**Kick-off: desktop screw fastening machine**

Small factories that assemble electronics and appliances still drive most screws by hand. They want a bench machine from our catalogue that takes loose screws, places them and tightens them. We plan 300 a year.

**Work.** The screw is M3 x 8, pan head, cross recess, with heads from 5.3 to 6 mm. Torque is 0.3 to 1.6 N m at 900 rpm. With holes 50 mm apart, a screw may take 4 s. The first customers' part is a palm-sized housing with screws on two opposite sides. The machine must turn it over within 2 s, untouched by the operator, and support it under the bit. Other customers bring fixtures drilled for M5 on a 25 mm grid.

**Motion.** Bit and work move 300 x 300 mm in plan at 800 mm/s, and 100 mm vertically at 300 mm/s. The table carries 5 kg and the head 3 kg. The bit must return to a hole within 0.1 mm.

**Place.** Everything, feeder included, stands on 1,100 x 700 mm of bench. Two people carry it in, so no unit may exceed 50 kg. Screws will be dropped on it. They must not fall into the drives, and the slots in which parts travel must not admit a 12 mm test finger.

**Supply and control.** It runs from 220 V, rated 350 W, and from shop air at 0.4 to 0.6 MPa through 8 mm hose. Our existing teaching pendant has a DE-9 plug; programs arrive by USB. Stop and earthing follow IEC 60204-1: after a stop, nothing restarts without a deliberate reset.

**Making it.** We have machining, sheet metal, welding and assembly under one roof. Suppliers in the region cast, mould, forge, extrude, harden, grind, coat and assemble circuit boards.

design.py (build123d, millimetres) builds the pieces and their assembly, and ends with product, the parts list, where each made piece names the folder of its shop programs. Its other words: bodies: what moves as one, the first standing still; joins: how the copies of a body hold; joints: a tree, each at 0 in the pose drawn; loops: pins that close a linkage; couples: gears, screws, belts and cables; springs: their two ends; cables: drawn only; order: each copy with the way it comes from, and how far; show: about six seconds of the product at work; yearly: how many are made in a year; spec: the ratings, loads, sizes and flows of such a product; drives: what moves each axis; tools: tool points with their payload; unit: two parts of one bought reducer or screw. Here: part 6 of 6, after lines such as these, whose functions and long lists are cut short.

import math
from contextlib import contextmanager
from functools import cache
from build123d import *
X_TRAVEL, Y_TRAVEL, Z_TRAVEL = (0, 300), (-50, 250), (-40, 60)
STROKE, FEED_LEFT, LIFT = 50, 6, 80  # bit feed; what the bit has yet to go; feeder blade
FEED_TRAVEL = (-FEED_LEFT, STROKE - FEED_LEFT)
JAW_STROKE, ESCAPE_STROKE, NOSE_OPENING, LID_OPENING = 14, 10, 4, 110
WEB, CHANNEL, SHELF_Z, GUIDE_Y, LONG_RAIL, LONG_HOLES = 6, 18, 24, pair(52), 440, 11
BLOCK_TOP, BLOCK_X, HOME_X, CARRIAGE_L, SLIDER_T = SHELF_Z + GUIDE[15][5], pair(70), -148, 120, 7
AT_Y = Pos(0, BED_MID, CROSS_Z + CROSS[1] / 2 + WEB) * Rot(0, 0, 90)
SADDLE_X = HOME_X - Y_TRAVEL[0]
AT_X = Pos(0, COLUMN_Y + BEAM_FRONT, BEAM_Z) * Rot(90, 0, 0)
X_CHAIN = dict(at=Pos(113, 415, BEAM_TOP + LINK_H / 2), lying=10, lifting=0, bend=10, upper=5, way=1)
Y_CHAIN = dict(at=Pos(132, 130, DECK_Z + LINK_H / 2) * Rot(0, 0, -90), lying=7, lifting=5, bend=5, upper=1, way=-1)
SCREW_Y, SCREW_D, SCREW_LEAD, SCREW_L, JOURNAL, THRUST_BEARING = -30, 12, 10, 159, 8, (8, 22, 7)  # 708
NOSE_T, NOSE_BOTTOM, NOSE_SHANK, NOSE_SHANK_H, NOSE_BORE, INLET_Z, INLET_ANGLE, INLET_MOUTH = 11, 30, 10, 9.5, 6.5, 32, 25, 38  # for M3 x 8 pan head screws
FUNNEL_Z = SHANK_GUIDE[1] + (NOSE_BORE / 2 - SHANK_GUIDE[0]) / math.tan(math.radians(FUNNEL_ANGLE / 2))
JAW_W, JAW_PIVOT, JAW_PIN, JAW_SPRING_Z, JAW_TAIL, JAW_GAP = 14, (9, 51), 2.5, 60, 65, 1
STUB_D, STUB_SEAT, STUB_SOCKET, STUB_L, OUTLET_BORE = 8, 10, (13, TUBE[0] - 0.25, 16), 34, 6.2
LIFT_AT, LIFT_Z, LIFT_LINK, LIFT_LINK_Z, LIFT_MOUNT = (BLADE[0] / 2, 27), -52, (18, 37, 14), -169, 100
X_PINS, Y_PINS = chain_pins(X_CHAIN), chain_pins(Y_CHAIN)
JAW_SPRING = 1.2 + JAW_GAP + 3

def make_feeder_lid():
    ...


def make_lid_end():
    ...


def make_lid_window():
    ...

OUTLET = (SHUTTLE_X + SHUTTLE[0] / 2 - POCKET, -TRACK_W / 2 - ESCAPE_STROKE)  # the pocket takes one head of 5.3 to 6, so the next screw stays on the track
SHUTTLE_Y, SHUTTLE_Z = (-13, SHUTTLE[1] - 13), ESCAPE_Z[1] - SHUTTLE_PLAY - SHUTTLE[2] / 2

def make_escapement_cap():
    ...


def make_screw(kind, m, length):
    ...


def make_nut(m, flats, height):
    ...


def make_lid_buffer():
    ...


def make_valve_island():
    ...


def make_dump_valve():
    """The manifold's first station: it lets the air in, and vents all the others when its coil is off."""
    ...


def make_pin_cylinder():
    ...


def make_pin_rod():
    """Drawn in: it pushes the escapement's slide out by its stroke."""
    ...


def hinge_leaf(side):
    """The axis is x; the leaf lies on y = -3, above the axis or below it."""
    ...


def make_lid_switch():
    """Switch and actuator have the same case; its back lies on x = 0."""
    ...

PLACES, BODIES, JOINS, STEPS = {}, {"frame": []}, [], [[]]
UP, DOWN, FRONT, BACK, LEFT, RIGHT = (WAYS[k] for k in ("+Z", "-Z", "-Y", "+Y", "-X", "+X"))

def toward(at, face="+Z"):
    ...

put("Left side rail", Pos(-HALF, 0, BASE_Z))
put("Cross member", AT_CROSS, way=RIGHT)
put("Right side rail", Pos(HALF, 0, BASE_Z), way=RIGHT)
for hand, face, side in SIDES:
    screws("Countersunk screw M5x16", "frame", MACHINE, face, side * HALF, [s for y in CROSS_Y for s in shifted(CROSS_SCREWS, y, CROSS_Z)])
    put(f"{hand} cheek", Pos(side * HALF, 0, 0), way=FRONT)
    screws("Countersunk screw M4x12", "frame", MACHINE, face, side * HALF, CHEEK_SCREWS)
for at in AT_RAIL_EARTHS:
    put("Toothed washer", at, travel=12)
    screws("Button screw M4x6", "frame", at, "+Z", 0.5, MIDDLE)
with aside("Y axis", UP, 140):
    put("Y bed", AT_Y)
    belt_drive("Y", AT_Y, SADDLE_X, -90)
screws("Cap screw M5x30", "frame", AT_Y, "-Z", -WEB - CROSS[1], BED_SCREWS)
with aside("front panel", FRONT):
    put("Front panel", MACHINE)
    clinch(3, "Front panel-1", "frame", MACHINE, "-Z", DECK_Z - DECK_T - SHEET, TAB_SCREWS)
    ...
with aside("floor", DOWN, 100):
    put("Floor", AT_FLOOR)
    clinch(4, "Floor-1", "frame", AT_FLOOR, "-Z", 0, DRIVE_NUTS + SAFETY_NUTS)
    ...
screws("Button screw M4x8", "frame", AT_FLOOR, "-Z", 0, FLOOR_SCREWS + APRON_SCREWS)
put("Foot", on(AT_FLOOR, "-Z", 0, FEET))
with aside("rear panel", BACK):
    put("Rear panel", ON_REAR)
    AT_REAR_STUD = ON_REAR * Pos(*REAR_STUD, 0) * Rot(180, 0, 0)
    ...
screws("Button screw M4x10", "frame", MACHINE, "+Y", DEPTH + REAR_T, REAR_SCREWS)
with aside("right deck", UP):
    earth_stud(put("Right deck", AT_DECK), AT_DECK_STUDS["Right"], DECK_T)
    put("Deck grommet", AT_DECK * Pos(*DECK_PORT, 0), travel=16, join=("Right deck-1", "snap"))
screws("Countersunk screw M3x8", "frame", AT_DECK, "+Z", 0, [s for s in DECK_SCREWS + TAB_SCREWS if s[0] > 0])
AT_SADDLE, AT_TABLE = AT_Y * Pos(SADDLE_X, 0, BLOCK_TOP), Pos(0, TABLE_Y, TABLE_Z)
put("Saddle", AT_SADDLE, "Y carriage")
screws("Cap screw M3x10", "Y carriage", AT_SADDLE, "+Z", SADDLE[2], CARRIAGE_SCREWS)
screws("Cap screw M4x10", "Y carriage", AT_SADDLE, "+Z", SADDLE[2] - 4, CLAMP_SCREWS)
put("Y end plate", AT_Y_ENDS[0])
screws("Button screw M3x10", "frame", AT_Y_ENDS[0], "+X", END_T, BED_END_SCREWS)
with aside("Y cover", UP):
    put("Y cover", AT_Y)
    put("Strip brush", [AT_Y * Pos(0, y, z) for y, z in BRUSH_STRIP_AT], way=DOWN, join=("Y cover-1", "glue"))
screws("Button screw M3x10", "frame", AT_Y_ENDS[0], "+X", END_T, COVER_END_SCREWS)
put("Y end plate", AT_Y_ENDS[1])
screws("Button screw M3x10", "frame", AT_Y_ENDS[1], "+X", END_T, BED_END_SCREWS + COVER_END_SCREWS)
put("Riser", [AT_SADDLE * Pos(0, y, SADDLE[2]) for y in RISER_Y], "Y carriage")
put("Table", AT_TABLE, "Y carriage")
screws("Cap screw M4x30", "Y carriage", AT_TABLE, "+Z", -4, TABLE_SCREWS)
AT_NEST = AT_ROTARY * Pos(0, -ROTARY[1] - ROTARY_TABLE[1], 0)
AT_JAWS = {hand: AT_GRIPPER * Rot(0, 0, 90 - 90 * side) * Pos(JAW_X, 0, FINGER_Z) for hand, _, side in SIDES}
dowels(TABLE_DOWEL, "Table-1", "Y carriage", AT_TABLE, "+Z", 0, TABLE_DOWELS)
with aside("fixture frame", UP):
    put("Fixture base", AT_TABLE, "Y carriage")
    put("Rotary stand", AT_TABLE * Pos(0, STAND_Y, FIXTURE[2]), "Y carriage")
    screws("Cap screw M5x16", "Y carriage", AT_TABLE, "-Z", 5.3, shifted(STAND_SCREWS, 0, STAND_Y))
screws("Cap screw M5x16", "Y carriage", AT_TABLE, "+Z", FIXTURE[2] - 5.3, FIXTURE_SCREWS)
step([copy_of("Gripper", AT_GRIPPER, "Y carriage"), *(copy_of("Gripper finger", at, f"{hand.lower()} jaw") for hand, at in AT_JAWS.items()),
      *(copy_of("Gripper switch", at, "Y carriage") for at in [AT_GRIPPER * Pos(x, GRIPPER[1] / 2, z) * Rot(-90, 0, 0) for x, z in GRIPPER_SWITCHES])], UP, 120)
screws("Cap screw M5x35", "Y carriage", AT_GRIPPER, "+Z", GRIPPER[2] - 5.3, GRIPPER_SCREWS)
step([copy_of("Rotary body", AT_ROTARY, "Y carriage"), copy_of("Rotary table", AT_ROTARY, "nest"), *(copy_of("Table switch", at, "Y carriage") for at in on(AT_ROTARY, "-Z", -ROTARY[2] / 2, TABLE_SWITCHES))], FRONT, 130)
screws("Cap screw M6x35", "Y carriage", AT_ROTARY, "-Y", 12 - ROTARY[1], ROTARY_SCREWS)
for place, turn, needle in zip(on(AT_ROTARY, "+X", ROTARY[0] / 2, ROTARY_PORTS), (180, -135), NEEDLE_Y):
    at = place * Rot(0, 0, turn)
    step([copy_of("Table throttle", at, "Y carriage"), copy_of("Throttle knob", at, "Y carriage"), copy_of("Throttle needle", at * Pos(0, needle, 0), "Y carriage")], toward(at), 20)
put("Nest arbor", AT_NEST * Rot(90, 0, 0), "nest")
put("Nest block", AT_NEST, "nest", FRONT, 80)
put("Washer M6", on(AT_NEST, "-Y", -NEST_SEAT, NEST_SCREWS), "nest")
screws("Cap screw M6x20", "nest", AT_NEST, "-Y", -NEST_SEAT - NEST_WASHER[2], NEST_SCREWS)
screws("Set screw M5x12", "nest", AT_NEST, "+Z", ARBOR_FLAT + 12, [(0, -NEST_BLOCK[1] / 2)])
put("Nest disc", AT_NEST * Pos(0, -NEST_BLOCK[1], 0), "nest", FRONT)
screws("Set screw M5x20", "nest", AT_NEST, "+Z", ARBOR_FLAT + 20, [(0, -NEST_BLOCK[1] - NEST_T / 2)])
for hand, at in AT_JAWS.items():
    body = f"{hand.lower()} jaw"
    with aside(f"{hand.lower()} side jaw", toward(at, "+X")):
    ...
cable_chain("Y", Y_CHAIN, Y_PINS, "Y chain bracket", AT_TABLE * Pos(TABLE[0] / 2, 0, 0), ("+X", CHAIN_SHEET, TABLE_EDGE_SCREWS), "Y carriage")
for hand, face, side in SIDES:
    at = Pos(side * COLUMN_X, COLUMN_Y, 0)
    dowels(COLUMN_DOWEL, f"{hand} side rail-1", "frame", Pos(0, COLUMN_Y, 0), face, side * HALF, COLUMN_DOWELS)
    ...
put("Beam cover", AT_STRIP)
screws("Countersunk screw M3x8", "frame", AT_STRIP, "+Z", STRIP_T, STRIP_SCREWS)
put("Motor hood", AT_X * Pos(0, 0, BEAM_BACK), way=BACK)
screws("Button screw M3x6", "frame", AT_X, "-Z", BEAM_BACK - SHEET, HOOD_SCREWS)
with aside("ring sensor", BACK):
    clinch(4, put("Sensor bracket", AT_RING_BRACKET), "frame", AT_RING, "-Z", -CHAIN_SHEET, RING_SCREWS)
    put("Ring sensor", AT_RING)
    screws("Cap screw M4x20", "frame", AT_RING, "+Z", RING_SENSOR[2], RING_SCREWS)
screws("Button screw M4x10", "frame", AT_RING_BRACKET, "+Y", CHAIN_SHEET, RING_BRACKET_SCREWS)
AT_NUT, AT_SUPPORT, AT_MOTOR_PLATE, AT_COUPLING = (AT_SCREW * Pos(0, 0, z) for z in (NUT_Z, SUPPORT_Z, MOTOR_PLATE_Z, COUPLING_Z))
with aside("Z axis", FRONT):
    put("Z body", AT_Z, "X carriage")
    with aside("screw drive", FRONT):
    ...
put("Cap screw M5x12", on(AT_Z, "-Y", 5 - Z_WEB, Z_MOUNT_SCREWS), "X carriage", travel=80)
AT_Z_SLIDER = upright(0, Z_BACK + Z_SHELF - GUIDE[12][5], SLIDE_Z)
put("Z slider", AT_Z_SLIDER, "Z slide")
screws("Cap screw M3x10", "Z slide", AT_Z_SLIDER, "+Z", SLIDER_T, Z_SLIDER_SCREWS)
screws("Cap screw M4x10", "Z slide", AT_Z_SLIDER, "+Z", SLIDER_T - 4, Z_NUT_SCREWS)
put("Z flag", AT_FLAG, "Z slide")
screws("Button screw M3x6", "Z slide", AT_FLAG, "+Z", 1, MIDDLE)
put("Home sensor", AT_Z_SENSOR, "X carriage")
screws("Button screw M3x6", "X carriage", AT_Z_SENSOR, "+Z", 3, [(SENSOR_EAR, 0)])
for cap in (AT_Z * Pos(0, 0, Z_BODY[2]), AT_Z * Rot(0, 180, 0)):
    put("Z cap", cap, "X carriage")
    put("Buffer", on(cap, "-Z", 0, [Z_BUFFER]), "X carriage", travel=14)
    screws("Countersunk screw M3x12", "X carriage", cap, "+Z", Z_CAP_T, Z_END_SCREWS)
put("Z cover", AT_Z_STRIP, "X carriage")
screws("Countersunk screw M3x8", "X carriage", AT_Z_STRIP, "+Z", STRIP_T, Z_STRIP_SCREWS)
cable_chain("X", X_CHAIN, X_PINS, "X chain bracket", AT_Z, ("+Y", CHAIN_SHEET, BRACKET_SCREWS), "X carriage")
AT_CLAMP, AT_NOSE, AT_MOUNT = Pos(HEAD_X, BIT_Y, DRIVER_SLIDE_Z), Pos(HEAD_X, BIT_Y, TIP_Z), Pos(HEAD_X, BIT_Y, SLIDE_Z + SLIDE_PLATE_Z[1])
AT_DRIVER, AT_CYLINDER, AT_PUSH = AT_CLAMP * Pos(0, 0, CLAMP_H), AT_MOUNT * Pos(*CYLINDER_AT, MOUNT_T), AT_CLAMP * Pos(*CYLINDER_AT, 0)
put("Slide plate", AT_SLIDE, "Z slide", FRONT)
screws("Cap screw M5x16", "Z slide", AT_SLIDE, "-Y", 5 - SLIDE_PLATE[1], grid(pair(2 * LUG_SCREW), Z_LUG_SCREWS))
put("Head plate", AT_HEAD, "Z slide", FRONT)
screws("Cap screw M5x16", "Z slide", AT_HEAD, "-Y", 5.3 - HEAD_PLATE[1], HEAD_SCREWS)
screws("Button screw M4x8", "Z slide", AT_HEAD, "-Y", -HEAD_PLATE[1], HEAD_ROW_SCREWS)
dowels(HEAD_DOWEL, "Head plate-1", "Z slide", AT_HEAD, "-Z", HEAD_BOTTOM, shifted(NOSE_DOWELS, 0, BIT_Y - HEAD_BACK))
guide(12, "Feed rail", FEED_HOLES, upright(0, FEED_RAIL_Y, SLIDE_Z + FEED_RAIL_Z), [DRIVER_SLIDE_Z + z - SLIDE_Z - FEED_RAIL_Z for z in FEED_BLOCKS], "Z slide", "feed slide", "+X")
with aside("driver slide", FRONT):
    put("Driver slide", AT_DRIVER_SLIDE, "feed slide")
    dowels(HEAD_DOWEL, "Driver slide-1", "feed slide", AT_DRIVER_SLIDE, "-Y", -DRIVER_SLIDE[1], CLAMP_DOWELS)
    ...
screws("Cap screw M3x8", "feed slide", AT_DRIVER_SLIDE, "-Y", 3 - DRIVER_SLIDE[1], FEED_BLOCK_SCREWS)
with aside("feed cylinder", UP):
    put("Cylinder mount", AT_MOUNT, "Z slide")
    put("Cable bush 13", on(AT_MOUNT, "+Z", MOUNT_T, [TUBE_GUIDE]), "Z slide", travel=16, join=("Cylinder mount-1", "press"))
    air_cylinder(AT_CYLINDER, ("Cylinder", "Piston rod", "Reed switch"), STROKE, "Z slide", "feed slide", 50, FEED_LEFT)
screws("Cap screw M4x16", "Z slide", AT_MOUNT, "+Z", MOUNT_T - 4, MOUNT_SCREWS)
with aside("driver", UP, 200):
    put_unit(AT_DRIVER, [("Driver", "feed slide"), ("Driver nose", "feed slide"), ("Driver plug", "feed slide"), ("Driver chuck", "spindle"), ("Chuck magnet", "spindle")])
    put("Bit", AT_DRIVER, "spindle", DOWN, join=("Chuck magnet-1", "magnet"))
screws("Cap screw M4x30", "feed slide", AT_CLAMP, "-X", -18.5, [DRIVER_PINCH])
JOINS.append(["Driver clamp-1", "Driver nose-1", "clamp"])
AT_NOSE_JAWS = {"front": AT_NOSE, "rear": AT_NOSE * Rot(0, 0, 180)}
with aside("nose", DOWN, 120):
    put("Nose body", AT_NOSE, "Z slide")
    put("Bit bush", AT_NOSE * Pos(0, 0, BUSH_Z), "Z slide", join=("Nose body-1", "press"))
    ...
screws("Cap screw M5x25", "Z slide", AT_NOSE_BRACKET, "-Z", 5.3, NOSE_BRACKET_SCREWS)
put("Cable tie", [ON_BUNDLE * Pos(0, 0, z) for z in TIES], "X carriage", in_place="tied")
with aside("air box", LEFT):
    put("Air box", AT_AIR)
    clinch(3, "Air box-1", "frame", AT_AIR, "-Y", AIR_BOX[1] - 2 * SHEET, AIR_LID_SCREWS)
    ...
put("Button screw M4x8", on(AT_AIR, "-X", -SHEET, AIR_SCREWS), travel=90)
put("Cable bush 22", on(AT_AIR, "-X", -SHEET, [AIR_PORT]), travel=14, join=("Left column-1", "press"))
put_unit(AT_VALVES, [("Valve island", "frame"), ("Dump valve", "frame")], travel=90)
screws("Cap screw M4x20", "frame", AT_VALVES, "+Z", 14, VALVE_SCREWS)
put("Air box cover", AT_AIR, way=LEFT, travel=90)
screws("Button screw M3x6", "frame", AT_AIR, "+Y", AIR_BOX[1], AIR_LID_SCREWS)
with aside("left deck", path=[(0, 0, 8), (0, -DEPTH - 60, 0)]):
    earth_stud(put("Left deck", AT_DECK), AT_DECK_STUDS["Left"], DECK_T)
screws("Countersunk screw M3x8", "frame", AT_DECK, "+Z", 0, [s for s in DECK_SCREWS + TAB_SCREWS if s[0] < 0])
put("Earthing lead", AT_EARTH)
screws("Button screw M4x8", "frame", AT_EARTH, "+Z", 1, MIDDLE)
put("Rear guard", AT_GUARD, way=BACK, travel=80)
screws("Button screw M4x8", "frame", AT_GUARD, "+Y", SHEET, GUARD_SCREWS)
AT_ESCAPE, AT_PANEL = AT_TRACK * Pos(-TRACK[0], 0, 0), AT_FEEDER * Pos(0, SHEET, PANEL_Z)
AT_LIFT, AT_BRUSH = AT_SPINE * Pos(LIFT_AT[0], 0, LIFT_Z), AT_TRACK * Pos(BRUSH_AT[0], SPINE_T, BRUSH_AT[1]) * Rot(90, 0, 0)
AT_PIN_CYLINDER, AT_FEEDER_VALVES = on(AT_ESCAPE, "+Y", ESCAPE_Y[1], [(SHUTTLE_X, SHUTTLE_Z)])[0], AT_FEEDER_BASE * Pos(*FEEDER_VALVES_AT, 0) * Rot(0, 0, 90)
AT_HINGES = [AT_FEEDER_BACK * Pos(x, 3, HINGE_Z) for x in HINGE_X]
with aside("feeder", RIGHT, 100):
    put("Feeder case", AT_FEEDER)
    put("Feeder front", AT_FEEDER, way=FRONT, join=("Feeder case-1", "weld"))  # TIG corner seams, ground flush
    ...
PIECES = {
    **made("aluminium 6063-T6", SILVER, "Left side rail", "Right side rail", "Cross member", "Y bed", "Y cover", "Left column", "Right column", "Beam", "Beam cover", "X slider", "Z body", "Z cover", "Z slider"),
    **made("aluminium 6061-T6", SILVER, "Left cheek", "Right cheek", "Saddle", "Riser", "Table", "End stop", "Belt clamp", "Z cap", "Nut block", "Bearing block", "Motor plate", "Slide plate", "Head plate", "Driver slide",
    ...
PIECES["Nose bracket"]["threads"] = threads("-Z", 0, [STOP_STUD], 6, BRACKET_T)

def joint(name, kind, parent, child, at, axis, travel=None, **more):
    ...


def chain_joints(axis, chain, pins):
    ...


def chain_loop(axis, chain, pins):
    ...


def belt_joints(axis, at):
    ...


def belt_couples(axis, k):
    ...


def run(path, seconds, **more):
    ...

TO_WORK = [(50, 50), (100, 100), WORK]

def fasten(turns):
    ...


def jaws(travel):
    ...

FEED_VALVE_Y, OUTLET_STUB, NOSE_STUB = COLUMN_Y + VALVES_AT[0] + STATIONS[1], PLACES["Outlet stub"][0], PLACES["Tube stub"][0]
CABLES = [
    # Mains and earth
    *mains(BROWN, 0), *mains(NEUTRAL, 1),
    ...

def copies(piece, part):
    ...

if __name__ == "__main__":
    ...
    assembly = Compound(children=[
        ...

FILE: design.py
        PLACES["Rod nut"][0] * make_nut(4, 7, 2),  # Rod nut-1
        PLACES["Pin cylinder"][0] * make_pin_cylinder(),  # Pin cylinder-1
        PLACES["Pin rod"][0] * make_pin_rod(),  # Pin rod-1
        PLACES["Escapement cap"][0] * make_escapement_cap(),  # Escapement cap-1
        *copies("Cap screw M4x35", make_screw("Cap", 4, 35)),  # Cap screw M4x35
        PLACES["Feeder valves"][0] * make_valve_island(),  # Feeder valves-1
        PLACES["Feeder dump valve"][0] * make_dump_valve(),  # Feeder dump valve-1
        *copies("Lid buffer", make_lid_buffer()),  # Lid buffer
        PLACES["Feeder lid"][0] * make_feeder_lid(),  # Feeder lid-1
        *copies("Lid end", make_lid_end()),  # Lid end
        PLACES["Lid window"][0] * make_lid_window(),  # Lid window-1
        PLACES["Lid actuator"][0] * make_lid_switch(),  # Lid actuator-1
        *copies("Hinge leaf", hinge_leaf(-1)),  # Hinge leaf
        *copies("Hinge flap", hinge_leaf(1)),  # Hinge flap
    ])

product = {
    "name": "Desktop screw fastening gantry with blow feeder",
    "yearly": 300,
    "pieces": PIECES,
    "bodies": BODIES,
    "joins": JOINS,
    "joints": [
        joint("X", "slide", "frame", "X carriage", AT_X * Pos(HOME_X, 0, SHELF_Z + 7), RIGHT, X_TRAVEL, after={"Z": Z_TRAVEL[1]}),
        joint("Y", "slide", "frame", "Y carriage", AT_Y * Pos(SADDLE_X, 0, SHELF_Z + 7), BACK, Y_TRAVEL, after={"Z": Z_TRAVEL[1]}),
        joint("Z", "slide", "X carriage", "Z slide", AT_Z_SLIDER, UP, Z_TRAVEL),
        joint("bit feed", "slide", "Z slide", "feed slide", AT_CYLINDER, UP, FEED_TRAVEL),
        joint("spindle", "hinge", "feed slide", "spindle", AT_CLAMP, DOWN),
        joint("nest", "hinge", "Y carriage", "nest", AT_NEST, BACK, (0, 180)),
        *[joint(f"{hand.lower()} jaw", "slide", "Y carriage", f"{hand.lower()} jaw", at * Pos(0, 0, 13), toward(at, "-X"), (0, JAW_STROKE)) for hand, at in AT_JAWS.items()],
        *[joint(f"{hand} nose jaw", "hinge", "Z slide", f"{hand} nose jaw", at * Pos(0, -JAW_PIVOT[0], JAW_PIVOT[1]), toward(at, "-X"), (0, NOSE_OPENING)) for hand, at in AT_NOSE_JAWS.items()],
        joint("Z rotor", "hinge", "X carriage", "Z rotor", AT_SUPPORT, UP),
        *belt_joints("X", AT_X), *belt_joints("Y", AT_Y),
        joint("blade", "slide", "frame", "blade", AT_LIFT * Pos(0, LIFT_AT[1], 0), UP, (0, LIFT)),
        joint("escapement", "slide", "frame", "escapement", AT_PIN_CYLINDER, RIGHT, (0, ESCAPE_STROKE)),
        joint("brush", "hinge", "frame", "brush", AT_BRUSH, RIGHT),
        joint("lid", "hinge", "frame", "lid", AT_HINGES[0], LEFT, (0, LID_OPENING), holds_by=["Hinge leaf-1", "Hinge flap-1"]),
        *chain_joints("X", X_CHAIN, X_PINS), *chain_joints("Y", Y_CHAIN, Y_PINS)],
    "loops": [chain_loop("X", X_CHAIN, X_PINS), chain_loop("Y", Y_CHAIN, Y_PINS)],
    "couples": [*belt_couples("Y", 1), *belt_couples("X", 2),
                {"follows": "Z rotor", "drive": "Z", "ratio": -360 / SCREW_LEAD, "between": ["Ball screw-1", "Ball nut-1"], "unit": True}],
    "springs": [{"copy": f"Jaw spring-{k}", "from": ["Z slide", list((at * Pos(0, 1.2 - NOSE_T / 2, JAW_SPRING_Z)).position)], "to": [f"{hand} nose jaw", list((at * Pos(0, 1.2 - NOSE_T / 2 - JAW_SPRING, JAW_SPRING_Z)).position)]}
                for k, (hand, at) in enumerate(AT_NOSE_JAWS.items(), 1)],
    "drives": [
        {"joint": "X", "by": ["Belt motor-2", "Belt rotor-2"], "rated": 110, "peak": 125, "speed": 800},
        {"joint": "Y", "by": ["Belt motor-1", "Belt rotor-1"], "rated": 110, "peak": 125, "speed": 800},
        {"joint": "Z", "by": ["Z motor-1", "Z rotor-1"], "rated": 220, "peak": 250, "speed": 300, "brake": True},
        {"joint": "bit feed", "by": ["Cylinder-1", "Piston rod-1"], "rated": 86, "peak": 100, "speed": 300},
        {"joint": "spindle", "by": ["Driver nose-1", "Driver chuck-1"], "rated": 0.5, "peak": 1.6, "speed": 5400},
        {"joint": "nest", "by": ["Rotary body-1", "Rotary table-1"], "rated": 1.8, "peak": 2.2, "speed": 180},
        # One valve and a pinion inside the gripper move both jaws together; each is listed with its own drive
        *[{"joint": f"{hand.lower()} jaw", "by": ["Gripper-1", f"Gripper finger-{k}"], "rated": 45, "peak": 54, "speed": 100} for k, hand in enumerate(AT_JAWS, 1)],
        {"joint": "blade", "by": ["Lift cylinder-1", "Lift rod-1"], "rated": 86, "peak": 100, "speed": 250},
        {"joint": "escapement", "by": ["Pin cylinder-1", "Pin rod-1"], "rated": 33, "peak": 39, "speed": 200},  # outward; its spring brings it back with about 5 N
        {"joint": "brush", "by": ["Brush motor-1", "Brush shaft-1"], "rated": 0.08, "peak": 0.25, "speed": 720}],
    "tools": [{"on": "Bit-1", "at": list(AT_NOSE.position), "payload_kg": 3}, {"on": "Table-1", "at": list(AT_TABLE.position), "payload_kg": 5}],

    # Rails
    #   220 V, 4 A: fused inlet, two-pole rocker switch and the 24 V supply; through two contacts each of the safety relay, one in either core, the driver's controller, cut at once, and the 36 V supply, cut 0.3 s late.
    #   Earth: a terminal of the earth bar each for inlet, both metal-cased supplies, front and rear panel, both side rails and both decks; the bar stands on the floor's studs.
    #   36 V, 9.7 A: motor supply to the X, Y and Z drives (3 + 3 + 1.7 A).
    #   24 V, 4.5 A: logic supply to the motion card and the interface board, which feeds fan and safety relay and, through that relay's fifth contact, which opens at once, valves, brake and feeder.
    #   32 V, 2 A: driver controller to the driver, by its cord through the column, the beam and the X chain.
    # Loads and inputs
    #   X, Y and Z motors and encoders: a motor cable and an encoder cable each, from their drives to the motor's sockets; X by column and beam, Z on through the X chain.
    #   Z brake: the board's "output" plug, by the X chain. It is released only while the safety relay holds.
    #   Home sensors, ring sensor, the reed switches of bit feed, nest and jaws, keypad, four buttons, USB, pendant and the driver's "torque reached": inputs of the motion card.
    #   The card turns the nest only with the jaws open, lowers Z only with nest and jaws at their ends, and feeds the bit only after the ring sensor has seen a screw.
    #   Driver: the board's "driver" plug to the run input of its controller.
    #   Stop button: one contact to each channel of the safety relay. That cuts driver, valves and feeder, vents the air and sets the brake at once; the "control" plug tells the motion card, which ends Z's pulses at once and slows X and Y down. The relay's two late contacts then cut the drives.
    #   Reset, the button at the right: to the safety relay, which pulls in again only if all its contacts have opened.
    #   Fan: the board's "aux" plug. Dump valve and the two coils each of bit feed, nest and jaws: its "valves" plug, by a rear socket to the air box.
    #   Feeder: the "link" plug, by the other rear socket to the feeder board, whose microcontroller runs valves, brush motor, sensors and display.
    #   Lid switch: the feeder board's "lid" plug, in series with the coil of the feeder's dump valve. Lifting the lid vents the feeder, and the board then waits for a new start.
    # Air, 0.4 to 0.6 MPa: the air box and the feeder each have an 8 mm inlet, a regulator, a dump valve and a valve manifold. The air box's valves stay where they were at a stop.
    "cables": CABLES,
    "order": STEPS[0],
    "show": [{"move": {"Z": Z_TRAVEL[1], "bit feed": FEED_TRAVEL[1], "escapement": ESCAPE_STROKE}, "seconds": 0.4}, jaws(JAW_STROKE),
             *run(TO_WORK, 0.16), *fasten(4), jaws(0), {"move": {"nest": 180}, "seconds": 1}, jaws(JAW_STROKE), *fasten(8),
             *run([(200, 100), (250, 50), (300, 0), (250, 0), (200, 0), (150, 0), (100, 0), (50, 0), (0, 0)], 0.12), jaws(0),
             {"move": {"Z": 0, "bit feed": 0, "escapement": 0, "nest": 0}, "seconds": 1}],
    # Mass: an estimate, 39 kg for the robot and 10 kg for the feeder.
    "spec": {"grams": 49000, "volts": 220, "watts": 350,
             "flows": [{"of": "air", "in": list((AT_ESCAPE * Pos(OUTLET[0] - 0.1, OUTLET[1], SHUTTLE_Z)).position), "out": list((OUTLET_STUB * Pos(0, 0, STUB_L - 1)).position), "open": {"escapement": ESCAPE_STROKE}, "bore": 6},
                       {"of": "air", "in": list((NOSE_STUB * Pos(0, 0, STUB_L - 1)).position), "out": list((AT_NOSE * Pos(2.5, 0, FUNNEL_Z + 4)).position), "open": {"bit feed": FEED_TRAVEL[1]}, "bore": 6}]},
}
